People with a home workshop need one small machine that both drills and mills metal: brackets, model-engine parts, repair pieces. They have a bench and a domestic socket, work alone for a few hours a week, and feed by hand. We want a benchtop mill-drill with a cross table under a vertical spindle, 3,000 a year. It is a middle-priced product: cost matters a good deal, though not at the expense of a true spindle.

Buyers already own tooling. The spindle must take Morse 3 arbors drawn up by an M12 thread, and a B16 chuck arbor comes with it. The table takes 12 mm T-slot nuts. The machine works at 5 to 40 °C among swarf and oil, without coolant, and may be bolted down. EN 60204-1 applies. It needs an emergency stop, a tool guard without which the spindle will not run, and no restart by itself after a power cut.

| Need | Target or limit |
|---|---|
| Working surface | at least 340 × 80 mm |
| Travel: along, across, vertical | at least 200, 90, 160 mm |
| Spindle nose to table, greatest | at least 250 mm |
| Clear depth behind the spindle axis, from 40 mm above the table up to the nose | at least 130 mm |
| Slanted drilling and milling | 40° to left and right |
| Top speed | at least 2,000 rpm, stepless |
| Hole in mild steel | 12 mm, pilot hole allowed |
| Drilling thrust | 800 N, for at most 70 N at the hand |
| Spindle unit, unlocked | stays where it is left |
| Dials, all three directions | 0.05 mm or finer |
| Work and vice | 20 kg |
| Depth on the bench; height | at most 600; 850 mm |
| Mass | at most 65 kg |
| Supply | 230 V single phase, at most 1 kW |

The designer's answer:

**What the cutter asks for**

The 12 mm hole sets the torque. Opening a 6 mm pilot at 0.05 mm a turn takes about 2,500 N/mm² × 0.05 × (12² − 6²)/8 = 1.7 N·m. The thrust is given, 800 N upward at the spindle nose. Milling is gentler: 1.9 N·m on a 16 mm cutter is 1.9/0.008 = 240 N sideways. I size the table feeds for 500 N.

**Moving the whole head**

A drill press would use a quill. With 160 mm of travel and 80 mm still guided at full reach, its housing would be 240 mm tall, and the head would still need its own height adjustment. I let the whole head slide on the column instead. The spindle box is then 111.5 mm tall and the nose stays 19.5 mm below it at every height.

That choice settles the tilt. If only the head swivelled, its slide would still feed vertically and a slanted hole could not be drilled. So the column tilts at its foot, about a pivot 108 mm above the bench, and the feed tilts with it. I carry the tilt to 45°, the common mitre. A 10 mm pin in an arc groove stops it there.

The column is a cored iron box 100 mm wide with 6.5 mm walls and a 60° dovetail in front. A round column would let the head swing sideways each time it is raised, losing the position of the hole. Drilling bends the column with about 800 N × 0.205 m = 164 N·m. Over 390 mm, with I = 6.3 × 10⁵ mm⁴ for the box without its dovetail and iron at 110 GPa, it leans 0.9 mrad, or 0.1 mm in a 100 mm hole. The pivot bracket, an 11 mm plate with a hub and ribs, and the base's deck, 18 mm thick under it, bend too. Their share has to be worked out before release, and the bracket thickened if it rivals the column's.

An M24 stud clamps the tilt. At 100 N·m its nut pulls 100/(0.2 × 0.024) = 21 kN, and the friction face holds roughly 0.12 × 21 kN × 0.04 m = 100 N·m. At 45° the raised head alone asks for 186 N × 0.4 m × sin 45° = 53 N·m, and the column with its cabinet for about 160 N × 0.21 m × sin 45° = 24 N·m. The clamp can hold that, but a 240 N side cut at the raised nose would add 240 N × 0.32 m = 77 N·m and could turn it, so the head should be lowered before tilting. A half-metre spanner is to be supplied, but isn't in the parts list yet: with the nut at 200 N·m the face holds 200 against 154 N·m.

**Nineteen kilograms on a slide**

The price of moving the head is its weight, which I estimate at 19 kg. A counterweight would add as much again and put the machine over 65 kg. I use a flat spiral spring, 50 × 1.8 mm, in a drum beside the column, with an arm and a link to the head. Wound up 110°, it should lift between 140 and 220 N over the travel, against 186 N of weight. The gib is set to drag 100 N, to hold the difference. Upright 50 N would just do, but at 45° only 132 N of the weight lies along the slide, and the spring can exceed it by 220 − 132 = 88 N. At about 24 N·m the strip sees 24,000/(50 × 1.8²/6) = 890 MPa, so it is hardened to 50 HRC and its life must be tested.

Three levers turn a 14-tooth, module 1 pinion on a rack, 44 mm of travel a turn. At the low end the hand works against 800 N of thrust, 100 N of drag and 25 N of spring surplus. The thrust also tips the head on its ways: over an effective guide length of 95 mm, 800 N × 163/95 = 1.4 kN presses on the flats and twice that on the flanks, and at a friction of 0.1 this adds about 410 N. Together that is 1,335 N × 7 mm / 165 mm = 57 N at the grip. Rods 50 mm shorter would put the grip at 117 mm and ask for 80 N. For milling depths the lever hub is pushed in and its dogs couple a 29:1 worm wheel. One turn of the front knob is then 44/29 = 1.52 mm, and 60 ticks give 0.025 mm. The dogs have 0.4° of play, worth 0.05 mm at the head, so a depth must be approached from one side and the head locked.

**Spindle and drive**

Two sealed 6206 ball bearings stand 85 mm apart. Drilling thrust goes through the lower outer ring into an iron shoulder. A wave spring under the upper ring takes out the play, so nobody has to adjust bearings. The spindle is 42CrMo4, induction-hardened and ground.

A bought 500 W brushless motor at 5,000 rpm gives 0.95 N·m, too little if coupled directly. A toothed belt, 18 to 36 teeth, gives 1.9 N·m at 2,500 rpm. The motor stands upright behind the spindle, where it costs height but leaves the throat free. Its upper end may reach about 100 °C, so a guard of slotted aluminium sheet stands at least 4 mm off it and lets its air through. Two screws hold the guard to the motor plate. Its walls end 10 mm above the plate, and 20 mm on the left, where the switch box stands.

**Table and saddle**

The end pieces of the table meet the saddle, so travel is table length less saddle length: 385 − 150 = 235 mm. At the end of travel a centred 20 kg load hangs 42 mm outside the saddle. A flat way would rely on weight to stay down; a dovetail holds it. The screws are M16 × 1.5 in bronze nuts, with 75 ticks of 0.02 mm. The table's screw runs between two thrust ball bearings. The saddle's has a plain seat, which is cheaper and a little stiffer to turn. Pleated rubber keeps swarf off the saddle's ways.

**Guard and electrics**

A clear polycarbonate shield stands round the chuck on three sides and presses a switch. A second pair of holes sets it 62 mm higher for end mills. The drive sits in a shallow cabinet on the column's back, with lamps, speed knob and stop button beside the head. A release relay drops out when the mains fails, the guard is off or the motor's thermostat opens. A restart needs the speed knob turned off first.

**Making 3,000 a year**

Base, saddle, table, column, carriage, spindle box and pivot bracket are sand-cast grey iron. At this number patterns pay, and iron gives stiffness cheaply. It asks for draft, rounded corners and rooms that a core can leave: the base is open below, the column cored end to end. On the base and the pivot bracket only the working faces are machined; the ways are ground. The cabinet, the control box, the fine-feed cover and the motor's guard are laser-cut and folded, without press tools. Parts used several times over earn tools: moulded handwheels, die-cast lock handles, stamped cover strips. So do a few single pieces that would be awkward to fold, such as the cast belt cover and the moulded motor cap. The pulleys are sintered, with their teeth formed in the die. Motor, belt, bearings, chuck, universal joint, switches and standard screws are bought.

**Putting it together**

The saddle goes on the base with its gib, nut and screw, then the pivot bracket, then the table. The column is hung with its rack already fitted, and the depth stop slid on. The head, with its spindle complete, is lowered from above, and the top stop, pinion and worm box follow. The balance linkage is closed with the spring slack and the head locked at the top. A spanner on the drum's hexagon then winds it, and two screws fix it to the arm. Belt, motor with its guard, electrics, chuck and chuck guard come last.

**Against the brief**

- Surface: met against 340 × 80 mm: 385 × 92 mm overall, with 341 mm flat between the open troughs at the table's ends. The troughs are 22 mm long; at 24 mm they would leave 337 mm, 3 mm too little.
- Travel: met, 235, 100 and 180 mm against 200, 90 and 160.
- Nose to table: met, 287 mm against 250.
- Clear depth: met, 145 mm against 130 at the head's apron, for work within 100 mm of the spindle axis to either side and below the guard, whose wings hang 110 mm under the spindle box and leave 88 mm between them. Missed further out: on the left the balance arm's elbow comes to 90 mm, and on the right the feed levers swing down past the nose. Is 200 mm of width enough for the buyer? Lower down, the pivot bracket and rubber pleats stand above table level and obstruct overhanging work.
- Slanted work: met for the angle, 45° each way; the clamp's grip under a milling cut is to be tested. With the head low at 45°, the chuck and the guard in its lower holes meet the table, the feed levers can strike it on the right, and the control box all but touches it on the left. The levers can reach a table that stands far back and to the right from about 40 mm below the head's highest place, so for drilling tilted to the right the work belongs near the table's right end, with the table run to the left. Whether that leaves the buyer room enough is still to be asked; if not, the levers must move.
- Speed: met, 2,500 rpm against 2,000, stepless by the knob.
- True spindle: open; the runout of bearings, seats and taper has to be added up at the nose, then measured.
- 12 mm hole: 1.7 of 1.9 N·m by calculation; to be tested.
- Hand force: not shown. Slanted drilling asks for most: (800 + 100 + 88 + 410) N × 7 mm / 165 mm = 59 N, or 65 N of the 70 allowed with a tenth added for the pinion's bearings. The ways' friction of 0.1 is a guess, and 0.13 would make it 71 N; it has to be measured, and the rods lengthened if it is too high. With the head at its lowest the grips pass about 20 mm above the table, so wide work must stay clear of them, and they come nearer still when tilted.
- Staying put: met upright by calculation, 46 N against 100 N of drag. Not settled at 45°, where the difference is 220 − 132 = 88 N and a spring 6% stronger than estimated would lift the head. Both are to be tested; the arm's holes let the drum be wound 15° less.
- Dials: met, 0.02 and 0.025 mm against 0.05.
- 20 kg: met for a load centred on the table; at the end of travel it lifts the far end of the dovetail with only 196 N × 42/150 = 55 N.
- Bench depth and height: met, 539 and 753 mm against 600 and 850; a feed lever pointing straight back makes the depth about 568 mm.
- Mass: met at the 50 kg design figure; the castings may bring it to 55 kg of the 65 allowed, so the first machine is to be weighed.
- Supply: met, 750 W at full load against 1 kW.
- Tooling fits: met by the Morse 3, M12, B16 and T-slot sizes; to be gauged.
- EN 60204-1, guard interlock, restart and 40 °C running: to be tested. The 40 °C run must be made with the motor's guard on, and must show how hot the guard itself gets.
- Swarf and oil: unproven for the electrics. The cabinet's 3 mm slots and 6 mm holes are open to them and need baffles, with the cooling worked out anew.
- Cost: not costed; parts and tools must be priced before release.

Some weak spots stay open. If the spring breaks, only the depth stop, the lock or the engaged worm catches the head. A pawl, held off the rack by the balance link's push, must catch it instead; its size is to be worked out. The spindle has no brake, so the drive must slow the motor at every stop, even with the mains cut; whether it can take up the energy that comes back is to be checked. Tilted to 45° with the head up, the machine would tip off its feet, so it must be bolted to the bench; four M10 bolts with nuts must join the parts list. The stop button breaks one pole, so only the main switch or the plug isolates. The nose comes no nearer than 107 mm to the table at rated travel, so low work under an end mill needs packing. The depth stop can be set lower, but about 17 mm further down the pointer meets the rule's lower rivet. The buyer has yet to say whether the bolting and the packing will do.

The model below has neither the pawl nor the braking yet, and I will not release it without them.

design.py (build123d, millimetres) builds the pieces and their assembly, and ends with product, the parts list, where each made piece names the folder of its shop programs. Its other words: bodies: what moves as one, the first standing still; joins: how the copies of a body hold; joints: a tree, each at 0 in the pose drawn; after: joints that move first; stops: copies that meet at the end of a range; loops: pins that close a linkage; couples: gears, screws, belts and cables; followers: pushed along until they touch; springs: their two ends; cables: drawn only; order: each copy with the way it comes from, and how far; show: about six seconds of the product at work; stands: false if it is held, hung or bolted down; mounted: what a wall, door or bench holds; slings: cloth or cord fast to two bodies; yearly: how many are made in a year; spec: the ratings, loads, sizes and flows of such a product; drives: what moves each axis; tools: tool points with their payload; harnesses: wires and cables with their ends, holds and runs, cut to length. Part 1 of 6:

FILE: design.py
"""Benchtop mini mill-drill: cross table, tilting dovetail column, belt-driven Morse 3 spindle."""

from collections import namedtuple
from functools import cache
from math import acos, atan2, cos, degrees, hypot, pi, radians, sin, sqrt, tan

from build123d import *


# The origin lies on the bench under the spindle; x runs along the table, y toward the column.
UP, DOWN = (0, 0, 1), (0, 0, -1)
RIGHT, LEFT = (1, 0, 0), (-1, 0, 0)
BACK, FRONT = (0, 1, 0), (0, -1, 0)
CUT = Mode.SUBTRACT

# Metric threads
PITCH = {3: 0.5, 4: 0.7, 5: 0.8, 6: 1, 8: 1.25, 10: 1.5, 12: 1.75, 24: 3}
TAP_DRILL = {3: 2.5, 4: 3.3, 5: 4.2, 6: 5, 8: 6.8, 10: 8.5, 12: 10.2}
CLEAR = {3: 3.4, 4: 4.5, 5: 5.5, 6: 6.6, 8: 9, 10: 11}
COUNTERBORE = {3: 6.5, 4: 8, 5: 9.5, 6: 11, 8: 14}
RELIEF_DEPTH = 0.65  # in pitches: a rolled thread's relief under a shoulder
DOWEL_D, DOWEL_L = 6, 16  # ISO 2338
DOWEL_TIGHT, DOWEL_EASY, DOWEL_DEPTH = DOWEL_D - 0.015, DOWEL_D + 0.03, DOWEL_L / 2 + 1
Key = namedtuple("Key", "width high length seat way")  # DIN 6885 A; seat and way: how deep it lies in shaft and hub
SMALL_KEY, SPINDLE_KEY = Key(4, 4, 18, 2.5, 1.8), Key(8, 7, 20, 4, 3.3)
OILER_D, OILER_L, OILER_HOLE = 6, 6, 5.98  # DIN 3410 F
CENTRE_DEPTH = 2.2  # 60 degree centre holes
UNDERCUT_R, UNDERCUT_DEPTH = 1, 0.3  # at the shoulders of hardened shafts
RIVET_D, RIVET_L, RIVET_DEPTH, RIVET_CLEAR = 2, 4, 4.5, 2.2  # ISO 8746
SUNK_HEAD = 2.24  # ISO 10642, in diameters
RUNNING, EDGE = 0.04, 0.5  # what comes off a shaft that runs in a reamed hole; a broken edge
DRAFT, CAST_R, CAST_EDGE = 1.5, 3, 2  # sand castings
RAW_EDGE, EDGE_RUN_OUT = 1, 6  # the chamfer between a cut face and a raw wall; how far short of a shoulder a chamfer ends
MOULD_DRAFT = 0.6
LEAN = tan(radians(MOULD_DRAFT))
TICK_D, TICK_DEPTH = 1, 0.15  # ticks on a round face are shallow flutes

# Blind tapped holes, by the piece that their screws hold
Tap = namedtuple("Tap", "size depth")
SEAT_TAP, END_TAP, POINTER_TAP, STRIP_TAP, COLUMN_CAP_TAP = Tap(6, 12), Tap(6, 13), Tap(3, 6.5), Tap(4, 6.2), Tap(4, 9)
LID_TAP, CARRIAGE_TAP, HOOD_TAP, GUARD_TAP, GUARD_SWITCH_TAP = Tap(4, 9), Tap(8, 17), Tap(6, 13), Tap(5, 7.5), Tap(3, 7)
STAY_TAP, WORM_BOX_TAP, FEED_COVER_TAP, MOTOR_CAP_TAP = Tap(5, 9), Tap(5, 10), Tap(4, 6.5), Tap(4, 8)
LINK_STUD_TAP, CONTROL_TAP, HATCH_TAP = Tap(10, 15), Tap(5, 11), Tap(4, 8)

# Ways: 60 degree dovetails, each with a gib on one flank
FLANK = tan(radians(30))
WAY_PLAY, WAY_RELIEF, WAY_LAND = 0.02, 0.5, 1
GIB_T, GIB_SEAT, DIMPLE_D, GIB_LAND = 5, 3.1, 6.2, 0.9  # from the flank: the gib's back, and the floor of its dimples
WAY_H, GIB_SCREW, GIB_SCREW_L, HEAD_GIB_SCREW_L = 11, 6, 25, 20

# Base
BASE_HALF, BASE_FRONT, BASE_REAR, BASE_H, BASE_R = 74, -94.5, 200, 63, 7
BASE_WALL, BASE_DECK, BASE_RIB, BASE_RIB_YS, BASE_VAULT = 6.5, 8, 5, (25, 101), 44
TAIL_Y, TAIL_H, TAIL_GAP = 151, 53, 2  # the column's corners clear the tail at full tilt
FOOT_HALF, FOOT_L, FOOT_H, FOOT_YS, BENCH_HOLE_X = 101, 44, 15, (-50, 173), 88
SEAT_Y, SEAT_HALF, SEAT_Z = -91, 33, 48.5  # the milled face for the screw seat
Y_WAY_HALF, Y_WAY_END = 58, 106
Y_SCREW_Z = 65
Y_FRONT, Y_TRAVEL = -40, 100  # the saddle's middle at the front stop

# Saddle (origin: the middle of its sole) and table (origin: the middle of its sliding face)
SADDLE_Y, SADDLE_L, SADDLE_W, SADDLE_H = 14, 150, 93, 51
TABLE_X, TABLE_L, TABLE_W, TABLE_H = -14, 385, 92, 31
TABLE_Z = BASE_H + SADDLE_H
X_WAY_HALF, X_SCREW_DROP = 29, 8.5
X_REACH = (TABLE_L - SADDLE_L) / 2
SLOT_PITCH, SLOT_W, SLOT_HEAD_W, SLOT_HEAD_H, SLOT_DEPTH = 28, 12, 19.5, 8, 20  # T-slot 12
TROUGH_L = 22
X_GIB_XS, Y_GIB_YS = (-60, -30, 30, 60), (-23, 23)
CHANNEL_HALF, OIL_X, OIL_Y, OIL_D, OIL_GROOVE, OIL_DEPTH = 10.5, 67.5, 39, 5.5, 4, 0.6
BRACKET_T, END_PLATE_T, END_SCREW_Y, END_SCREW_Z = 12, 6, 37, 6.5
RULE_T, RULE_W, X_RULE_L, X_RULE_REACH, X_RULE_Z, X_POINTER_X = 0.8, 10, 368, 150, 18.5, -14

# Lead screws M16x1.5, their nuts and handwheels
LEAD_D, LEAD, JOURNAL_D, COLLAR_D, COLLAR_W, RELIEF_D, RELIEF_W = 16, 1.5, 10, 18, 5, 13.8, 3
WHEEL_KEY, WHEEL_KEY_Z = Key(3, 3, 18, 1.8, 1.4), 12
NUT_L, NUT_W, NUT_BARREL, NUT_FOOT = 24, 30, 22, 21
X_NUT_X, Y_NUT_Y, NUT_STEP, NUT_BEVEL = 45, -15, 4, 3  # on the saddle
POCKET_R, POCKET_HALF, WINDOW_HALF = 5.5, NUT_L / 2 + 0.03, 23
WINDOW_FRONT, WINDOW_REAR = Y_FRONT + Y_NUT_Y - NUT_L / 2, Y_FRONT + Y_TRAVEL + Y_NUT_Y + NUT_L / 2
GROOVE_END, GROOVE_FLOOR, TUNNEL_HALF = WINDOW_REAR + 20, Y_SCREW_Z - 12.5, NUT_BARREL / 2 + 1
X_SEAT_L, X_SEAT_R, Y_SEAT_L, Y_SEAT_T, Y_SEAT_R = 29, 18, 43, 17, 14
SHELF_L, SHELF_T = 32, 9.5  # the screw seat reaches forward under the way cover
INDEX_L, X_INDEX_D, Y_INDEX_D, DIAL_GAP, SUNK = 4, 32, 24, 0.5, 6.5  # the collars that carry the dials' index marks
X_THREAD_L, Y_THREAD_L, Y_END_PLAY = 288, 150, 0.03
WASHER_SEAT_D, WASHER_SEAT_Z = 20.5, Y_SEAT_L - 2 - Y_END_PLAY
THRUST_D, THRUST_W, THRUST_RING_W, THRUST_BORE = 26, 11, 3.3, 12  # bearing 51200
THRUST_SEAT_D, THRUST_RELIEF_D = 26.02, 27  # H8 round the housing ring, and clear of what turns
WHEEL_D, WHEEL_BACK, WHEEL_FACE, WHEEL_BLEND, WHEEL_HUB_D, WHEEL_HUB_L = 102, 20, 41, 4, 22, 27
INSERT_D, INSERT_GROOVE_D, INSERT_Z, WHEEL_WEB, WHEEL_ROUND = 16, 15, 16, 25.5, 1.5  # the steel hub
CRANK_R, CRANK_BOSS_R, CRANK_SEAT, HANDLE_L, HANDLE_BORE, HANDLE_FLOOR = 36, 7.5, 38, 52, 8.3, 46.6
X_WHEEL_ANGLE, Y_WHEEL_ANGLE = 173, 250
WHEEL_THREAD, WHEEL_THREAD_END, WHEEL_NUT_H = 8, 39.5, 4  # the first thin nut sets the screw's end play, the second locks it
DIAL_D, DIAL_W, DIAL_TICKS, LEAF_L, LEAF_W, LEAF_T, LEAF_PRESS = 40, 15.6, 75, 15, 5, 0.3, 0.2

# Way covers
COVER_W, COVER_T, PLEAT_R, STRIP_L, STRIP_W, STRIP_T, STRIP_R, STRIP_PITCH = 200, 1, 0.5, 100, 10, 2, 2, 48
FRONT_STRIP_Z, REAR_STRIP_Z, TOP_STRIP_Z = 87, 97, 136.5
FLAP_CREST, FLAP_HEM, COVER_ARCH = 88, 71, 2.5
# crest and next valley from the saddle, and the crest's height; folded, the five pleats take 19 of the 20 left at the front stop
FRONT_PLEATS = ((10, 16, 98), (22, 27, 101), (32, 41, 93), (48, 60, 93), (72, 79, 96))
REAR_FOLDS = ((76, 116), (88, 104), (89, 128), (102, 118), (103, 143), (114, 129), (118, 150), (127, 135), (134, 154))

# Column
THROAT, COLUMN_FLAT, COLUMN_BACK, COLUMN_HALF, COLUMN_TOP = 170, 182.5, 231, 50, 598
COLUMN_WALL, COLUMN_CAP_T, COLUMN_SOLE, POST_D, COLUMN_BORE = 6.5, 3, 64, 44, 24.1
RUN_OUT_Z, RUN_OUT_D, PLINTH_R = 167, 32, 10.5  # where the ways run out above the pivot
Z_WAY_HALF, Z_WAY_H = 36, COLUMN_FLAT - THROAT
Z_GIB_Y = THROAT + Z_WAY_H / 2
PIVOT_Z, PIVOT_Y, PIVOT_R, PIVOT_RIM_R, PIVOT_RIM_Y, PIVOT_HUB_Y, TILT = 108, 152, 60, 61.5, 141, 131, 45
PIVOT_FOOT_Y, PIVOT_FOOT_H, PIVOT_WASHER_D, PIVOT_WASHER_BORE, PIVOT_WASHER_T = 108, 15, 70, 25, 8
PIVOT_BORE, PIVOT_HUB_HALF, PIVOT_HUB_TOP, PIVOT_RIB_X, SPOT_FACE_D = 24, 28, PIVOT_Z + 19.5, 20, 20
PIVOT_HEAD_D, PIVOT_HEAD_T, PIVOT_FLATS, PIVOT_SHANK_L, PIVOT_THREAD_L = 34, 6, 28, COLUMN_BACK - PIVOT_HUB_Y, 35  # the stud
PIVOT_SEAT_D, PIVOT_SEAT_END = PIVOT_BORE + 0.01, 20  # k7, a light tap fit in the brittle iron: it is the head, its flats and the nut that hold the stud
TILT_PIN_R, TILT_PIN_D, TILT_PIN_L, TILT_PIN_OUT, TILT_GROOVE_W, TILT_GROOVE_DEPTH = 47, 10, 20, 6, 10.4, 6.3  # the column's stop pin, and its groove in the bracket
TILT_PIN_TIGHT = TILT_PIN_D - 0.015
SCALE_ARC, SCALE_RIVET_ANGLE, SCALE_GAP, TILT_NOTCH_HALF, TILT_POINTER_L, TILT_POINTER_W = 122, 57, 0.3, 8.5, 16, 7
RACK_W, RACK_T, RACK_L, RACK_Y, RACK_Z = 18, 10, 333, 162, 254.5
RACK_GROOVE_R = 3.2  # the corners where its groove ends on the pivot's boss
RACK_TEETH, RACK_BACKLASH = round(RACK_L / pi), 0.02
RACK_HOLES, RACK_SINK, RACK_SINK_D = [tooth * pi for tooth in (7, 38, 70, 98)], 6.5, 10.5
STOP_Z, STOP_H, STOP_Y, STOP_BULGE, STOP_RELIEF_D = 229.5, 22, 163, 11, 4
CARRIER_W, CARRIER_T, CARRIER_Z, Z_RULE_X, Z_RULE_Z, Z_RULE_L, Z_RULE_REACH = 16, 1.5, 130, -60, 385, 228, 100
CARRIER_FLANGE, CARRIER_NOTCH, CARRIER_GAP, TOP_STOP_D, TOP_STOP_T = 18, 4, 29, 16, 6
Z_POINTER_W, Z_POINTER_H, Z_POINTER_SHANK, Z_POINTER_TIP = 8, 9, 4, 1

# Head (origin: the spindle's axis at the underside of the box)
HEAD_Z, Z_TRAVEL = 452, 180
BOX_HALF, BOX_FRONT, BOX_REAR, BOX_H, BOX_CHAMFER = 43.5, -43, 94.5, 111.5, 8
BOX_WALL, BOX_DECK, BOX_BORE, CARRIAGE_WALL, HEAD_BOLT_GRIP = 8, 23, 56, 11, 31
BEARING_DECK, BEARING_DECK_Y = 30, 38  # both decks are thicker round the bearings
APRON_Y, APRON_DROP = 145, 31
CARRIAGE_FLOOR = APRON_Y - 6
Z_LOCK_Z, Z_GIB_ZS = (BOX_H - APRON_DROP) / 2, (-61.5, -20.5, 20.5, 61.5)
GUARD_T, GUARD_H, GUARD_REAR, GUARD_TAB_W, GUARD_TAB_H, GUARD_GAP = 3, 110, 58, 46, 25, 0.3
GUARD_LIFT, GUARD_PLAY = 62, 0.8  # for end mills the guard is screwed on this much higher, by a second pair of holes, its wings beside the head
GUARD_LEVER_L, GUARD_LEVER_GAP = 38, 2.5  # the switch's lever lies across the left wing's rear edge, pressed 3 past its operating point
PLATE_T, NAME_PLATE_SIZE, RATING_PLATE_SIZE, FEED_PLATE_SIZE = 0.5, (70, 24), (74, 54), (48, 30)

# Spindle: Morse 3 socket, B16 arbor, two bearings 6206
MT3_D, MT3_TAPER, MT3_L = 23.825, 0.0502, 81
MT3_DRAW = 0.3  # how far the drawbar pulls the shank in past its first touch
B16_D, B16_TAPER, B16_L = 15.733, 0.05, 24
NOSE_D, NOSE_Z, CHUCK_Z, CHUCK_L, CHUCK_D, CHUCK_RING_D, KNURL_STEP = 40, -19.5, -35, 90, 53, 45, 4
BEARING_BORE, BEARING_D, BEARING_W, BEARING_R, BEARING_LAND_D, BEARING_PLAY = 30, 62, 16, 1, 40.2, 0.02
BEARING_SEAT_D = BEARING_D + 0.01  # H6: the lower outer ring is clamped by its cover, the upper one slides
BEARING_FLOAT, WAVE_BORE, WAVE_D, WAVE_H = 0.5, 51, 61, 2.5  # a wave spring under the upper outer ring preloads both bearings
LID_D, LID_SEAT_D, LID_T, LID_PCD, LID_BORE, LID_RECESS_D = 81, 81.4, 5, 70, NOSE_D + 0.6, 55  # bearing covers
BEARING_ZS, BEARING_DEPTHS = (LID_T, BOX_H - LID_T - BEARING_FLOAT - BEARING_W), (BEARING_W, BEARING_FLOAT + BEARING_W + WAVE_H)
SLEEVE_L, SLEEVE_LAND = BEARING_ZS[1] - BEARING_ZS[0] - BEARING_W, 4  # between the inner rings
PULLEY_Z, SPINDLE_NUT_Z, SPINDLE_NUT_H, SPINDLE_TOP = 115, 148, 12, 164
SPINDLE_BORE, SPINDLE_THREAD_D, SPINDLE_PITCH, SPINDLE_NUT_D, SPINDLE_KEY_Z = 17, 27, 1.5, 42, PULLEY_Z + 15
SEAT_D, SEAT_ZS, SOCKET_L = BEARING_BORE + 0.008, [z - NOSE_Z for z in BEARING_ZS], MT3_L + 4  # k5; heights from the nose
SPINDLE_L, SPINDLE_THREAD_Z = SPINDLE_TOP - NOSE_Z, SPINDLE_NUT_Z - NOSE_Z - 1
BUSH_D, BUSH_T, BUSH_BORE, BUSH_PILOT_L, LOCKING_PIN_D, SPANNER_PIN_D, PIN_DEPTH = 25, 5, 12.2, 8, 6, 5, 4
DRAWBAR_D, DRAWBAR_HEX, DRAWBAR_HEAD, DRAWBAR_L, DRAWBAR_THREAD, ARBOR_TAP_L = 12, 17, 12, 125, 30, 24

# Drive: HTD 5M belt, 335 long
BELT_PITCH, SPINDLE_TEETH, MOTOR_TEETH, BELT_W, BELT_Z = 5, 36, 18, 15, 118
BELT_TEETH, BELT_CORD, BELT_BACK, TOOTH_W, TOOTH_H = 67, 0.57, 1.7, 3.1, 2.1
FLANGE_T, PULLEY_L, MOTOR_PULLEY_L = 2.5, SPINDLE_NUT_Z - PULLEY_Z, 27
PULLEY_FLANGE_R, PULLEY_HUB_R, MOTOR_FLANGE_R, MOTOR_HUB_R = 31, 22, 16.5, 12.5  # of the two pulleys
HOOD_H, HOOD_REAR, HOOD_WALL = 35, 157.5, 5
HOOD_TOP = BOX_H + HOOD_H
HOOD_DRAFT, HOOD_GRIP, HOOD_POST_R, HOOD_BOSS_R, HOOD_BOSS_H, MOTOR_HOLE_D = 2, 10, 8.5, 5.5, 11, 42
MOTOR_SLIDE = 8  # the motor goes in this far forward, where the belt is slack
HATCH_Y, HATCH_L, HATCH_H, HATCH_LAP, HATCH_T = 103, 42, 24, 4, 1.5  # the opening in the cover's left wall, through which the belt is led on
CAP_D, CAP_H, CAP_SEAT_D, CAP_WALL = 54, 48.5, 51, 2.5
CAP_CROWN, CAP_GRIP, CAP_LIP, CAP_BEAD, FINGER_W, FINGER_T, FINGER_GAP = 3.5, 7.5, 10, 0.45, 8, 1.2, 1.5
MOTOR_Y, MOTOR_PLATE_T, MOTOR_PLATE_HALF = 99, 6, 58.5
MOTOR_W, MOTOR_CORNER, MOTOR_H, MOTOR_FLANGE_W, MOTOR_END_T, MOTOR_HOLES = 80, 14, 109, 82, 7, 69
MOTOR_PANEL_W, MOTOR_GROOVES, MOTOR_SEAM, BELT_TAKE_UP = 18, (-22, -14.5, 14.5, 22), 0.6, 3
MOTOR_SPIGOT_D, MOTOR_SHAFT_D, MOTOR_SHAFT_L, MOTOR_KEY_Z = 50, 12, 35, -22
MOTOR_CAP_R, MOTOR_CAP_H, MOTOR_CAP_REACH, MOTOR_CAP_HALF, MOTOR_GLAND_Z, GLAND_HOLE = 26, 37, 40, 17.5, 20, 20.3
MOTOR_RIB_D, MOTOR_RIB_H, MOTOR_RIB_BACK = 7.5, MOTOR_CAP_H - 2, 2  # the ribs stand out further inside
MOTOR_GUARD_L, MOTOR_GUARD_W, MOTOR_GUARD_H, MOTOR_GUARD_GAP = 94, 90, MOTOR_H + 5, 2  # the gap lies round the motor cap
MOTOR_GUARD_EDGE, MOTOR_GUARD_LEFT = 10, 20  # its walls end above the motor plate's screws, and on the left above the switch box
MOTOR_GUARD_FOOT, MOTOR_GUARD_FOOT_HALF = 56.5, 8

# Head feed: module 1 throughout
PINION_TEETH, PINION_SHIFT, WHEEL_TEETH, WORM_D, BACKLASH = 14, 0.3, 29, 12, 0.05
PINION_Y, PINION_Z = RACK_Y + 1 - PINION_TEETH / 2 - PINION_SHIFT, 74
FEED_SHAFT_D, FEED_JOURNAL_D, PINION_ROOM = 12, 18, 14
WORM_BOX_T, WORM_BOX_Y, WORM_BOX_Z, WORM_BOX_REAR = 20, 110, 53.5, PINION_Y + 19
WHEEL_ROOM_D, WHEEL_ROOM_L, WORM_ROOM_D, FINE_SHAFT_D, FINE_JOURNAL_D = 32, 14.7, 14.5, 10, 9.96
WORM_X, WORM_Z = COLUMN_HALF + WORM_BOX_T / 2, PINION_Z + (WHEEL_TEETH + WORM_D) / 2
WORM_HALF, WORM_SHOULDER, WORM_NECK_D, WORM_COLLAR_D, WORM_COLLAR_W, WHEEL_FACE_W = 6, 13, 9, 13, 2.5, 9
WORM_TIP_R, WORM_ROOT_R = WORM_D / 2 + 1, WORM_D / 2 - 1.25
PINION_START, PINION_W, PINION_JOURNAL_X, HUB_KEY_Z, HUB_KEY_PLAY = 0.1 - PINION_ROOM, 25, 26, 11, 0.03
HUB_X, HUB_L, HUB_D, HUB_RIM = 77.5, 25, 45, 10
DOGS, DOG_H, DOG_D, DOG_GAP, CLUTCH_TRAVEL = 5, 3, 24, 36.2, 3.5  # the gap in degrees
DETENT_AT, DETENT_R, DETENT_DEPTH, DETENT_BORE, DETENT_TAP_L = 5.5, 2, 0.7, 5.1, 8.5
DETENT_BALL_Z, DETENT_SPRING_Z, DETENT_SPRING_L = 8, 10.2, 7.3  # from the axis
ROD_ANGLE, ROD_LEAN, ROD_ROOT, ROD_START, ROD_D, ROD_L, ROD_THREAD, GRIP_L, GRIP_THREAD = 69, 18, 10, 11, 8, 156, 15, 42, 14
JOINT_Y, JOINT_D, JOINT_L, JOINT_BORE, ROLL_PIN_D, SHIM_T = 18, 16, 40, 13, 3, 0.5
STAY_Y, STAY_L, STAY_Z, STAY_W, STAY_TOP = -34, 24, 70.5, 25.3, 110.3  # the fine shaft's bracket
STAY_GRIP, STAY_SINK_D = 22.5, 10  # shallow seats for button heads, clear of the shaft's bore
KNOB_D, KNOB_Y, KNOB_T, KNOB_HUB_D, FINE_DIAL_D, FINE_DIAL_W, FINE_DIAL_TICKS = 50, -63, 10, 18, 30, 10.5, 60
KNOB_NECK_D, KNOB_BORE_L, SHAFT_FLAT, SHAFT_FLAT_Z = 26, 23, 4, KNOB_Y + KNOB_T + 4
FINE_INDEX_W = 1.6  # the notch in the cover that the fine dial is read against

# Counterbalance: a spiral spring in a drum left of the column, with an arm and a link to the head
DRUM_Y, DRUM_Z, DRUM_D, DRUM_L, DRUM_LIP = 213, 310, 56, 54, 2
DRUM_WALL, DRUM_FLOOR, DRUM_MOUTH, DRUM_HUB_D, DRUM_HEX, DRUM_HEX_L = 2, 6, 0.5, 28, 19, 8  # the hexagon takes the spanner that winds the spring
COIL_W, COIL_T, COIL_R, COIL_PITCH, COIL_HALVES, COIL_BEND, COIL_Z = 50, 1.8, 10.8, 2.25, 13, 3, 3.7
COIL_PRELOAD = 110
COIL_RADII = [COIL_R + k * COIL_PITCH / 2 for k in range(COIL_HALVES)]
# the strip's outer end leaves by a window, and is screwed round the outside of the drum; angles in degrees
STRAP_R, STRAP_BEND, STRAP_SCREW_ANGLE, STRAP_END = (DRUM_D + COIL_T) / 2, 12, 75, 60
STRAP_START = 180 - degrees(acos((COIL_RADII[-1] - STRAP_BEND) / (STRAP_R - STRAP_BEND)))
STRAP_RISE = (STRAP_R - STRAP_BEND) * sin(radians(STRAP_START))
STRAP_SCREW, STRAP_SCREW_PITCH, STRAP_WASHER_T = 4, 16, 0.8  # tightened to 0.8 N m only, in the thin wall; the strap pulls each with 170 N at most
DRUM_WINDOW_Y, DRUM_WINDOW_R = 2, 3.2
TANG_SLOT, TANG_SLOT_Y, TANG_FLOOR, TANG_TIP = 2.5, COIL_BEND + 0.3, 5.7, 5.8
TANG_STEP, TANG_STEP_Y = 8.2, 2.5  # where the tang bends out of its slot
FLANGE_NOTCH_W, FLANGE_NOTCH_FLOOR = 6, 15.5  # lets the slot's cutter past the shaft's flange
BALANCE_SHAFT_D, BALANCE_THREAD, ARM_PLAY = 12, 10, 0.3
MANDREL_D, MANDREL_L, MANDREL_FLANGE_D, MANDREL_FLANGE_T = 19, DRUM_L - 0.1, 38, 3.5
DRUM_BUSH_D, DRUM_BUSH_L, DRUM_RING_T = 14, 15, 3  # the drum's two bearings
ARM_L, ARM_T, ARM_ANGLE, LINK_T, STUD_Y, STUD_Z = 115, 5, 45, 4, 105, 27
ARM_Z, ARM_DISC_R, ARM_PCD, ARM_SCREW = DRUM_L + DRUM_FLOOR, 28, 42, 6
DRUM_END = ARM_Z + ARM_T + DRUM_HEX_L
ARM_ROOT_R, EYE_R, LINK_STUD_HEX, LINK_STUD_THREAD = 14, 8, 16, 13
ELBOW_Y, ELBOW_Z = DRUM_Y - ARM_L * cos(radians(ARM_ANGLE)), DRUM_Z + ARM_L * sin(radians(ARM_ANGLE))
LINK_L = hypot(ELBOW_Y - STUD_Y, HEAD_Z + STUD_Z - ELBOW_Z)
LINK_ANGLE = degrees(atan2(HEAD_Z + STUD_Z - ELBOW_Z, ELBOW_Y - STUD_Y))
LINK_PIN_D, PIN_SHOULDER, ROUND_NUT_D, ROUND_NUT_H, HOOK_HOLE_D = 8, LINK_T + 0.4, 19, 15, 4

# Lock levers
LONG_STUD, SHORT_STUD = 30, 25
LOCK_COLLAR_D, LOCK_COLLAR_T, LOCK_HEX, LOCK_HEX_TOP, LOCK_TAP_L = 13, 3, 10, 8, 6
LEVER_HUB_R, LEVER_HUB_TOP, LEVER_ROOT_Z, LEVER_L, LEVER_TIP_Z = 9, 22, 12.5, 49, 27
LEVER_SOCKET_TOP, LEVER_FLOOR = LOCK_HEX_TOP + 0.5, 10

# Slotted shoulder screws; seat is the height of the shoulder
Screw = namedtuple("Screw", "size thread_l seat shank_d shank_l head_d head_h crown slot_w slot_h")
HANDLE_SCREW = Screw(6, 18, 0, 8, HANDLE_L - 5, 12, 5, 1, 1.6, 2)
LOCK_SCREW = Screw(4, 4.8, LOCK_HEX_TOP, 6, 13, 10, 3.5, 2.5, 1, 1.5)
LINK_PIN = Screw(6, 11, 0, LINK_PIN_D - 0.1, PIN_SHOULDER, 13, 4, 0.8, 1.6, 2)

# Electrical boxes
SHEET = 1
CONTROL_W, CONTROL_H, CONTROL_FRONT, CONTROL_REAR, CONTROL_Z, CONTROL_PLATE_T = 63, 120.5, -29, 60, 1, 1.5
CONTROL_GAP, CONTROL_SPACER_Z = 5, GUARD_LIFT + 2  # the raised guard passes between head and control box
CONTROL_RIGHT = -BOX_HALF - CONTROL_GAP
CONTROL_X, CONTROL_LEFT, CONTROL_TOP = CONTROL_RIGHT - CONTROL_W / 2, CONTROL_RIGHT - CONTROL_W, CONTROL_Z + CONTROL_H
MUSHROOM_D, MUSHROOM_RIM, MUSHROOM_TOP = 40, 31, 40
SWITCH_BOX_L, SWITCH_BOX_H, SWITCH_BOX_D, SWITCH_BOX_Y, SWITCH_BOX_WALL, SWITCH_BOX_R = 91, 48, 34, 40, 2.5, 2.5
CABINET_W, CABINET_H, CABINET_D, CABINET_Z, CABINET_LID_T = 152, 264, 82, 470, 1.5
VENT_D, VENT_YS, VENT_ZS = 6, (29, 49), (-52, -32, -12, 8)
GUARD_SWITCH_T, LID_FLANGE, LID_PLAY = 10.3, 15, 1  # the lid lies against the two walls that it is screwed to, and has its play at the others
LOUVRE_W, LOUVRE_L, LOUVRE_PITCH, LOUVRES, LOUVRE_Y = 3, 36, 7, 17, 100  # slots in the lid: air comes in below and leaves above the heat sink
MAIN_SWITCH_W, MAIN_SWITCH_L, MAIN_SWITCH_DEPTH, TAB_ROWS, TAB_PITCH = 22, 30, 28, 12, 11
EARTH_WASHER_T, LUG_T, PLUG_D, PLUG_L = 0.5, 0.8, 37, 52
BONDING_WASHER_T, BOX_WASHER_T = 0.6, 0.4  # their teeth cut the boxes' paint and earth the column and the head
CLINCH_HOLE = 4.2  # for self-clinching nuts and standoffs M3
CORD_D, CORD_TAIL, CORD_LOOP = 6.8, 440, 450  # the mains cord, 1.8 m with its three loops
BOARD_W, BOARD_LOW, BOARD_HIGH, BOARD_T, BOARD_Z, STANDOFF_H = 96, -110, 92, 1.6, 18, 10

# The power module, SDIP-25L, and its heat sink
MODULE_X, MODULE_Y, MODULE_L, MODULE_W, MODULE_T, MODULE_LIFT, MODULE_SLOTS = 14, 39.6, 44.4, 22, 5.4, 3.6, 39.3
MODULE_ROW, CONTROL_PINS = 12.615, (0, 2.35, 5.95, 8.3, 10.65, 14.25, 16.6, 20.2, 22.55, 24.9, 28.5, 30.85, 34.45, 36.8, 39.15, 41.5)
POWER_PINS = (41.45, 36.75, 32.05, 27.35, 20.85, 14.35, 9.65, 4.95, 0.25)
SINK_W, SINK_L, SINK_T, SINK_LEG, SINK_TAP_L, FINS, FIN_H, FIN_ROOT, FIN_TIP = 64, 44, 5, 5, 6, 7, 52, 3.6, 2
RELAY_L, RELAY_W, RELAY_H, RELAY_ROWS = 28.8, 12.5, 15.5, 7.5  # Omron G2RL


# ---------------------------------------------------------------- places

def at(x, y, z, way=UP, spin=0):
    """A place whose z axis points along way; on an upright face its y axis points up before the spin."""
    across = {RIGHT: BACK, LEFT: FRONT, BACK: LEFT}.get(way, RIGHT)
    return Plane((x, y, z), across, way).location * Rot(0, 0, spin)


def out(distance):
    return Pos(0, 0, distance)


def shifted(places, distance):
    return [place * out(distance) for place in places]


def flipped(places):
    return [place * FLIP for place in places]


def key_on(shaft_d, key, z):
    return at(shaft_d / 2 - key.seat, 0, z, RIGHT)


def polar(radius, angle):
    return radius * cos(radians(angle)), radius * sin(radians(angle))


FLIP = Rot(180, 0, 0)
SADDLE = Pos(0, SADDLE_Y, BASE_H)
TABLE = Pos(TABLE_X, SADDLE_Y, TABLE_Z)
HEAD = Pos(0, 0, HEAD_Z)
PIVOT = at(0, PIVOT_Y, PIVOT_Z, BACK)
DRUM = at(-COLUMN_HALF, DRUM_Y, DRUM_Z, LEFT)
ARM = DRUM * Rot(0, 0, ARM_ANGLE)
COIL = DRUM * Rot(0, 0, 90)  # the strap lies behind the drum, and clears the rule's carrier from the slack spring to the lowest head
STRAP_HOLES = [Rot(0, 0, STRAP_SCREW_ANGLE) * at(DRUM_D / 2, 0, COIL_Z + COIL_W / 2 + k * STRAP_SCREW_PITCH, RIGHT) for k in (-1, 0, 1)]
MANDREL_DOWEL = Pos(-13.5, 0, 0)
ARM_HOLES = PolarLocations(ARM_PCD / 2, 12).locations  # with the drum's two pairs they set the preload in steps of 15 degrees
DRUM_TAPS = [Pos(*polar(ARM_PCD / 2, angle), ARM_Z) for angle in (45, 225, 90, 270)]
CABINET = at(0, COLUMN_BACK, CABINET_Z, BACK)
MOTOR = HEAD * Pos(0, MOTOR_Y, HOOD_TOP + MOTOR_PLATE_T)
Y_SEAT = at(0, SEAT_Y, Y_SCREW_Z, FRONT)
Y_WHEEL = Y_SEAT * out(Y_SEAT_L) * Rot(0, 0, Y_WHEEL_ANGLE)
X_SEAT = TABLE * at(TABLE_L / 2, 0, -X_SCREW_DROP, RIGHT)
X_WHEEL = X_SEAT * out(X_SEAT_L) * Rot(0, 0, X_WHEEL_ANGLE)
WHEELS = (Y_WHEEL, X_WHEEL)
FEED = HEAD * at(0, PINION_Y, PINION_Z, RIGHT)
HUB = FEED * Rot(0, 0, ROD_ANGLE) * out(HUB_X)
DETENT = at(0, 0, DETENT_AT, LEFT)
PULLEY_SCREW = at(0, 0, MOTOR_PULLEY_L - 4, BACK)
LOCKING_HOLE = Rot(0, 0, -5) * at(0, -NOSE_D / 2, 7, FRONT)
SPINDLE_NUT_HOLES = [Rot(0, 0, angle) * at(0, -SPINDLE_NUT_D / 2, SPINDLE_NUT_H / 2, FRONT) for angle in (0, 45, 135, 225, 315)]
KNOB_SCREW = at(0, 0, SHAFT_FLAT_Z - KNOB_Y, FRONT)
RODS = [Rot(0, 0, 120 * k) * out(ROD_ROOT) * Rot(0, 90 - ROD_LEAN, 0) * out(ROD_START) for k in range(3)]
FINE = HEAD * at(WORM_X, 0, WORM_Z, BACK)
NAME_PLATE, RATING_PLATE, FEED_PLATE = at(0, BOX_FRONT, 76, FRONT), at(BOX_HALF, 6.5, 31, RIGHT), at(COLUMN_HALF, 120, 15.5, RIGHT)
# a tooth of the pinion points into the next gap of the rack
PINION_ANGLE = degrees((RACK_Z + pi / 2 - HEAD_Z - PINION_Z) % pi / (PINION_TEETH / 2))

# Gibs: the place lies on the flank, z along the screws, y toward the dovetail's crest
Y_GIB = at(Y_WAY_HALF - FLANK * WAY_H / 2 + WAY_PLAY, 0, WAY_H / 2, RIGHT)
X_GIB = at(0, -(X_WAY_HALF - FLANK * WAY_H / 2 + WAY_PLAY), SADDLE_H - WAY_H / 2, FRONT, 180)
Z_GIB = at(Z_WAY_HALF - FLANK * Z_WAY_H / 2 + WAY_PLAY, Z_GIB_Y, 0, RIGHT, 90)
LOCKS = [  # saddle, table, depth stop, head; each handle is set as it suits the hand
    SADDLE * Y_GIB * out(GIB_SEAT + LONG_STUD) * Rot(0, 0, -15),
    SADDLE * X_GIB * out(GIB_SEAT + LONG_STUD) * Rot(0, 0, 158),
    out(STOP_Z + STOP_H / 2) * Z_GIB * out(GIB_SEAT + SHORT_STUD) * Rot(0, 0, 165),
    HEAD * out(Z_LOCK_Z) * Z_GIB * out(GIB_SEAT + SHORT_STUD) * Rot(0, 0, 185),
]

# Holes and their screws share a place: on the tapped face, z pointing out of it
Y_SEAT_HOLES = [Pos(x, -1.5, 0) for x in (-22, 22)]
BENCH_HOLES = [at(side * BENCH_HOLE_X, y, 0, DOWN) for side in (-1, 1) for y in FOOT_YS]
PIVOT_BOLTS = [at(x, y, BASE_H) for x, y in ((-45, 125), (0, 120), (45, 125))]
PIVOT_DOWELS = [at(x, 143, BASE_H) for x in (-50, 50)]
SADDLE_OILERS = [at(-SADDLE_L / 2, y, SADDLE_H / 2, LEFT) for y in (-OIL_Y, OIL_Y)]
SEAT_OILER = at(-12, 0, Y_SEAT_T + 12, LEFT)
WAY_OILER, PINION_OILER = at(-COLUMN_HALF, Z_GIB_Y, BOX_H - 15, LEFT), at(-COLUMN_HALF, PINION_Y, PINION_Z + 12, LEFT)  # on the carriage
Y_GIB_SCREWS = [at(SADDLE_L / 2, y, WAY_H / 2, RIGHT) for y in Y_GIB_YS]
X_GIB_SCREWS = [at(x, -SADDLE_W / 2, SADDLE_H - WAY_H / 2, FRONT) for x in X_GIB_XS]
Z_GIB_SCREWS = [at(COLUMN_HALF, Z_GIB_Y, Z_LOCK_Z + z, RIGHT, 30) for z in Z_GIB_ZS]
NUT_SCREW_TIPS = [at(0, Y_NUT_Y - NUT_L / 2, 17.5, FRONT), at(X_NUT_X + NUT_L / 2, -10.5, 26.5, RIGHT)]
X_POINTER = at(X_POINTER_X, -SADDLE_W / 2, SADDLE_H - 4, FRONT)
END_HOLES = [Pos(side * END_SCREW_Y, X_SCREW_DROP + END_SCREW_Z, 0) for side in (-1, 1)]
TABLE_ENDS = [at(TABLE_L / 2, 0, -X_SCREW_DROP, RIGHT), at(-TABLE_L / 2, 0, -X_SCREW_DROP, LEFT)]
X_RULE = at(0, -TABLE_W / 2, X_RULE_Z, FRONT)
Z_RULE = at(Z_RULE_X, COLUMN_FLAT + WAY_RELIEF, Z_RULE_Z, FRONT, 90)
X_RULE_RIVETS = [X_RULE * Pos(side * (X_RULE_L / 2 - 5), 0, 0) for side in (-1, 1)]
Z_RULE_RIVETS = [Z_RULE * Pos(side * (Z_RULE_L / 2 - 5), 0, 0) for side in (-1, 1)]
STRIP_HOLES = [Pos(side * STRIP_PITCH / 2, 0, 0) for side in (-1, 1)]
STRIPS = [  # screw seat, saddle front, saddle rear, pivot bracket
    at(0, SEAT_Y - SHELF_L + STRIP_W / 2, Y_SCREW_Z + Y_SEAT_R),
    at(0, SADDLE_Y - SADDLE_W / 2, FRONT_STRIP_Z, FRONT),
    at(0, SADDLE_Y + SADDLE_W / 2, REAR_STRIP_Z, BACK),
    at(0, PIVOT_RIM_Y, TOP_STRIP_Z, FRONT),
]
SCALE_RIVETS = [Rot(0, 0, angle) * at(0, PIVOT_R, SCALE_GAP + RULE_W / 2, BACK) for angle in (-SCALE_RIVET_ANGLE, SCALE_RIVET_ANGLE)]
TILT_POINTER = at(0, PIVOT_Y - SCALE_GAP - TILT_POINTER_W / 2, PIVOT_Z + PIVOT_R - 0.6)
POINTER_RIVETS = [Pos(x, 0, 0) for x in (-5, 5)]
TILT_PIN = at(0, PIVOT_Y, PIVOT_Z + TILT_PIN_R, FRONT)
RACK_SCREWS = [at(0, RACK_Y + RACK_T, RACK_Z + z, FRONT) for z in RACK_HOLES]
TOP_STOP = at(-21, THROAT, HEAD_Z + BOX_H + 8, FRONT)
ROUND_NUT_HOLE = at(0, -ROUND_NUT_D / 2, ROUND_NUT_H / 2, FRONT)  # for a hook spanner
COLUMN_CAP_SCREWS = [at(x, 180, COLUMN_TOP) for x in (-20, 20)]
CARRIER_SCREWS = [at(-COLUMN_HALF, COLUMN_FLAT + 12, z, LEFT) for z in (190, 380, 570)]
CABINET_SCREWS = [Pos(x, y, 0) for x in (-25, 25) for y in (-105, 119)]
BOARD_HOLES = [Pos(side * (BOARD_W / 2 - 5), y, 0) for side in (-1, 1) for y in (BOARD_LOW + 5, -20, BOARD_HIGH - 5)]
BOARD_POSTS = [Pos(0, BOARD_Z, 0) * hole for hole in BOARD_HOLES]
BOARD = CABINET * Pos(0, BOARD_Z, STANDOFF_H)
MODULE = Pos(MODULE_X, MODULE_Y, BOARD_T)
MODULE_PINS = [Pos(POWER_PINS[4] - x, side * MODULE_ROW, 0) for side, row in ((-1, CONTROL_PINS), (1, POWER_PINS)) for x in row]
MODULE_SCREWS = [at(side * MODULE_SLOTS / 2, -0.85, MODULE_LIFT + MODULE_T, DOWN) for side in (-1, 1)]
SINK_SCREWS = [at(side * (SINK_W - SINK_LEG) / 2, 0, 0, DOWN) for side in (-1, 1)]
RELAYS = [at(0, y, BOARD_T, UP, -90) for y in (-52, -38)]  # release and bypass
RELAY_PINS = [Pos(x, y, 0) for x, y in ((0, 0), (RELAY_ROWS, 0), (RELAY_ROWS, -20), (0, -23.5))]
CABINET_LID_SCREWS = [
    *(at(CABINET_W / 2, y, CABINET_D - 8, RIGHT) for y in (-100, 110)),
    *(at(x, -CABINET_H / 2, CABINET_D - 8, FRONT) for x in (-55, 55)),
]
CABINET_GLANDS = [at(CABINET_W / 2, y, 42, RIGHT) for y in (15, -45)]
CORD_GLAND, FUSE_HOLDER = at(30, -CABINET_H / 2, 42, FRONT), at(-15, -CABINET_H / 2, 42, FRONT)
MAIN_SWITCH = at(CABINET_W / 2, -88, 50, RIGHT)
HEAD_BOLTS = [at(x, BOX_REAR, z, BACK) for x in (-21, 21) for z in (11, BOX_H - 11)]
HEAD_DOWELS = [at(0, BOX_REAR, z, BACK) for z in (11, BOX_H - 11)]
BEARING_LIDS = [at(0, 0, LID_T, DOWN, 180), at(0, 0, BOX_H - LID_T)]
LID_HOLES = [Pos(*polar(LID_PCD / 2, angle), 0) for angle in (90, 210, 330)]
HOOD_SCREWS = [at(x, y, BOX_H) for x in (-33, 33) for y in (-32, 70)]
HATCH = at(-BOX_HALF, HATCH_Y, BOX_H, LEFT)
HATCH_HOLES = [Pos(x, HATCH_H + 5, 0) for x in (-16, 16)]
MOTOR_PLATE_SCREWS = [Pos(x, y, 0) for x in (-25, 25) for y in (-49, 49)]
MOTOR_SCREWS = [Pos(sx * MOTOR_HOLES / 2, sy * MOTOR_HOLES / 2, 0) for sx in (-1, 1) for sy in (-1, 1)]
MOTOR_CAP_SCREWS = PolarLocations(MOTOR_CAP_R, 4, 45).locations
MOTOR_GUARD_SCREWS = [Pos(0, y, 0) for y in (-51, 51)]
MOTOR_GLAND = at(LEAN * MOTOR_GLAND_Z - MOTOR_CAP_REACH, 0, MOTOR_GLAND_Z, LEFT) * Rot(-MOULD_DRAFT, 0, 0)
WORM_BOX_SCREWS = [at(COLUMN_HALF, y, z, RIGHT) for y, z in ((120, 104.5), (129, 63))]
STAY_SCREWS = [at(BOX_HALF, STAY_Y + 10, z, RIGHT) for z in (80, 103.5)]
FEED_COVER_SCREWS = [at(x, STAY_Y + 19, STAY_Z, DOWN) for x in (50, 62)]
JOINT_PINS = [at(0, -JOINT_D / 2, JOINT_Y + z, BACK) for z in (6, JOINT_L - 6)]
GUARD_SCREWS = [at(x, BOX_FRONT, 12, FRONT) for x in (-15, 15)]
GUARD_SWITCH = at(-14, GUARD_REAR, 0, DOWN)
GUARD_SWITCH_HOLES = [Pos(-2.8, -GUARD_LEVER_GAP - 2.8, 0), Pos(-25, -GUARD_LEVER_GAP - 13.1, 0)]
Z_POINTER = at(-COLUMN_HALF, THROAT - 6, 23, LEFT)
CONTROL_PLATE_SCREWS = [at(-BOX_HALF, y, z, LEFT) for y, z in ((-15, 71), (44, 71), (44, 100))]
CONTROL_BOX_SCREWS = [
    *(at(CONTROL_RIGHT - 9, y, CONTROL_Z, DOWN) for y in (-15, 30)),
    *(at(CONTROL_RIGHT - 9, CONTROL_REAR, z, BACK) for z in (20, 100)),
]
AMBER_LAMP, GREEN_LAMP, SPEED_KNOB = (at(CONTROL_X, CONTROL_FRONT, z, FRONT) for z in (98, 67.5, 32))
STOP_BUTTON = at(CONTROL_LEFT, CONTROL_FRONT + 40, 61, LEFT)
CONTROL_GLAND = at(CONTROL_X - 3, CONTROL_REAR, 92, BACK)
SWITCH_BOX = at(-BOX_HALF - SWITCH_BOX_L / 2, SWITCH_BOX_Y, CONTROL_TOP + SWITCH_BOX_H / 2, BACK)
SWITCH_BOX_SCREWS = [at(-BOX_HALF, SWITCH_BOX_Y + 13, CONTROL_TOP + z, LEFT) for z in (8, 16.5)]
SWITCH_LID_HOLES = [Pos(0, side * (SWITCH_BOX_H / 2 - 5), 0) for side in (-1, 1)]
ROCKER = at(SWITCH_BOX_L / 2, 0, SWITCH_BOX_D / 2, RIGHT)
GROMMET = at(CONTROL_X, CONTROL_REAR, 14, BACK)
EARTH_STUDS = [Pos(x, y, 0) for x, y in ((60, -112), (60, -88), (60, 62), (-60, 40))]  # supply, control box, motor, lid
LID_EARTH = at(-60, 40, CABINET_D + 2, DOWN)
CONTROL_EARTH = at(CONTROL_X - 16, CONTROL_REAR, 42, FRONT)
EARTHS = [  # with the sheet that each stud stands in
    *((CABINET * place, SHEET) for place in EARTH_STUDS),
    (HEAD * CONTROL_EARTH, SHEET),
    (CABINET * LID_EARTH, CABINET_LID_T),
]
HANK = [  # the cord's loops are taped under the cabinet for delivery
    at(-68, y, CABINET_Z - (CABINET_H + CORD_D) / 2, LEFT) * Rot(0, -20, 0) for y in (260, 268, 276)
]
PLUG = at(-175, 345, PLUG_D / 2, RIGHT) * Rot(0, -35, 0)  # lies on the bench behind the machine
WIRE_PASS = at(CONTROL_X + 3, SWITCH_BOX_Y + 10, CONTROL_TOP)

GLANDS = [  # with the wall that each one grips
    (MOTOR * out(MOTOR_H) * MOTOR_GLAND, CAP_WALL),
    (HEAD * CONTROL_GLAND, SHEET),
    *((CABINET * place, SHEET) for place in CABINET_GLANDS),
]


# ---------------------------------------------------------------- sketches

def outline(points, plane=Plane.XY):
    """A polygon; a third number at a corner is its radius."""
    with BuildSketch(plane) as sketch:
        with BuildLine():
            Polyline([p[:2] for p in points], close=True)
        make_face()
        for u, v, *radius in points:
            if radius and radius[0]:
                fillet(sketch.vertices().sort_by_distance((u, v, 0))[0], radius[0])
    return sketch.sketch


def oblong(u0, u1, v0, v1, radius=0):
    return [(u0, v0, radius), (u1, v0, radius), (u1, v1, radius), (u0, v1, radius)]


def both_sides(points):
    """The right half of an outline, and its mirror image."""
    return [*points, *((-u, *rest) for u, *rest in reversed(points))]


def hexagon(across_flats):
    return [polar(across_flats / sqrt(3), 60 * k) for k in range(6)]


def band(points, t, radius):
    """The section of a strip, t thick, folded along a middle line with this inside radius."""
    spots = [Vector(*p) for p in points]
    ways = [(b - a).normalized() for a, b in zip(spots, spots[1:])]
    left, right = [], []
    for spot, before, after in zip(spots, [ways[0], *ways], [*ways, ways[-1]]):
        mitre = Vector(-before.Y - after.Y, before.X + after.X) * (t / 2 / (1 + before.dot(after)))
        turn = before.cross(after).Z
        radii = (0, 0) if abs(turn) < 1e-6 else (radius, radius + t) if turn > 0 else (radius + t, radius)
        left.append(((spot + mitre).X, (spot + mitre).Y, radii[0]))
        right.append(((spot - mitre).X, (spot - mitre).Y, radii[1]))
    return right + left[::-1]


def dovetail(half, root, crest):
    """Its sharp edges are cut back to a land."""
    land = WAY_LAND / FLANK * (1 if crest > root else -1)
    return both_sides([(half - FLANK * abs(crest - root), root), (half - WAY_LAND, crest - land), (half - WAY_LAND, crest)])


def dovetail_room(half, root, crest, gib_side):
    """The groove for a dovetail of this half width at its crest, wider on the side of the gib; its lips end in a land."""
    inward = 1 if crest > root else -1
    lip, wide = half - FLANK * abs(crest - root) + WAY_PLAY + WAY_LAND, half + FLANK * WAY_RELIEF + WAY_PLAY
    flank = [(lip, root), (lip, root + inward * WAY_LAND / FLANK), (wide, crest + inward * WAY_RELIEF)]
    return [*((-gib_side * u, v) for u, v in flank), *((gib_side * (u + GIB_T + 0.5), v) for u, v in reversed(flank))]


def gear_outline(teeth, shift=0):
    """Involute teeth of module 1 and 20 degrees; one tooth lies on +x."""
    pressure = radians(20)
    base, root, tip = teeth / 2 * cos(pressure), teeth / 2 + shift - 1.25, teeth / 2 + shift + 1
    radii = [base + (tip - base) * share for share in (0, 0.15, 0.5, 1)]

    def half_angle(radius):
        roll = acos(base / radius)
        return degrees((pi / 2 + 2 * shift * tan(pressure) - BACKLASH) / teeth + tan(pressure) - pressure - tan(roll) + roll)

    with BuildSketch() as sketch:
        with BuildLine():
            for k in range(teeth):
                middle, step, foot = 360 * k / teeth, 360 / teeth, half_angle(base)
                for side in (-1, 1):
                    Line(polar(root, middle + side * foot), polar(base, middle + side * foot))
                    Spline([polar(r, middle + side * half_angle(r)) for r in radii])
                ThreePointArc([polar(tip, middle + side * half_angle(tip)) for side in (-1, 0, 1)])
                ThreePointArc([polar(root, middle + angle) for angle in (foot, step / 2, step - foot)])
        make_face()
    return sketch.sketch


def wrap(r0, r1, distance):
    """Two circles on the x axis and the tangents between them."""
    angle = degrees(acos((r0 - r1) / distance))
    (x0, y0), (x1, y1) = polar(r0, angle), polar(r1, angle)
    with BuildSketch() as sketch:
        with BuildLine():
            ThreePointArc((x0, y0), (-r0, 0), (x0, -y0))
            Line((x0, -y0), (distance + x1, -y1))
            ThreePointArc((distance + x1, -y1), (distance + r1, 0), (distance + x1, y1))
            Line((distance + x1, y1), (x0, y0))
        make_face()
    return sketch.sketch


# ---------------------------------------------------------------- features, each added to the open BuildPart

def prism(shape, plane, length, mode, draft, radius):
    """Extrudes a sketch or an outline. With draft it narrows toward its far end, whose edge has this radius."""
    with BuildPart() as form:
        extrude(outline(shape) if isinstance(shape, list) else shape, abs(length), dir=UP, taper=draft)
        if radius:
            fillet(rim(form, -1), radius)
        if length < 0:
            mirror(about=Plane.XY, mode=Mode.REPLACE)
    add(plane * form.part, mode=mode)


def along_x(shape, x0, x1, mode=Mode.ADD, draft=0, radius=0):
    """Extrudes an outline of (y, z)."""
    prism(shape, Plane.YZ.offset(x0), x1 - x0, mode, draft, radius)


def along_y(shape, y0, y1, mode=Mode.ADD, draft=0, radius=0):
    """Extrudes an outline of (x, z)."""
    prism(shape, Plane.XZ.offset(-y0), y0 - y1, mode, draft, radius)


def along_z(shape, z0, z1, mode=Mode.ADD, draft=0, radius=0):
    """Extrudes an outline of (x, y)."""
    prism(shape, Plane.XY.offset(z0), z1 - z0, mode, draft, radius)


def block(x0, x1, y0, y1, z0, z1, mode=Mode.ADD):
    with Locations(((x0 + x1) / 2, (y0 + y1) / 2, (z0 + z1) / 2)):
        Box(abs(x1 - x0), abs(y1 - y0), abs(z1 - z0), mode=mode)


def turn(points, mode=Mode.ADD):
    """Revolves an outline of (radius, z)."""
    revolve(outline(points, Plane.XZ), Axis.Z, mode=mode)


def rod(d, z0, z1, places=(Pos(),), mode=Mode.ADD):
    with Locations(*shifted(places, (z0 + z1) / 2)):
        Cylinder(d / 2, abs(z1 - z0), mode=mode)


def bore(d, z0, z1, places=(Pos(),)):
    rod(d, z0, z1, places, CUT)


def cone(places, d0, d1, z0, z1, mode=CUT):
    with Locations(*shifted(places, (z0 + z1) / 2)):
        Cone(d0 / 2, d1 / 2, z1 - z0, mode=mode)


def drill(places, d, depth):
    """Blind holes that end in the drill's point."""
    bore(d, -depth, 0, places)
    cone(places, 0, d, -depth - 0.3 * d, -depth)


def tap(places, size, depth):
    """Blind tapped holes, drilled two pitches deeper than the thread."""
    bore(size, -depth, 0, places)
    drill(places, TAP_DRILL[size], depth + 2 * PITCH[size])


def ream(places, d, depth):
    """Blind reamed holes, drilled a little deeper."""
    bore(d, -depth, 0, places)
    drill(places, round(d - 0.2, 1), depth + 1)


def centre_holes(z0, z1):
    """In both ends of a shaft."""
    cone([out(z0) * FLIP, out(z1)], 0, 2 * FLANK * CENTRE_DEPTH, -CENTRE_DEPTH, 0)


def counterbore(places, size, grip, top):
    """Holes for cap screws through a piece that lies on the tapped face."""
    bore(CLEAR[size], 0, grip, places)
    bore(COUNTERBORE[size], grip, top, places)


def countersink(places, size, top):
    """Holes for ISO 10642 screws through a piece that lies on the tapped face."""
    bore(CLEAR[size], 0, top, places)
    cone(places, size, SUNK_HEAD * size, top - 0.62 * size, top)
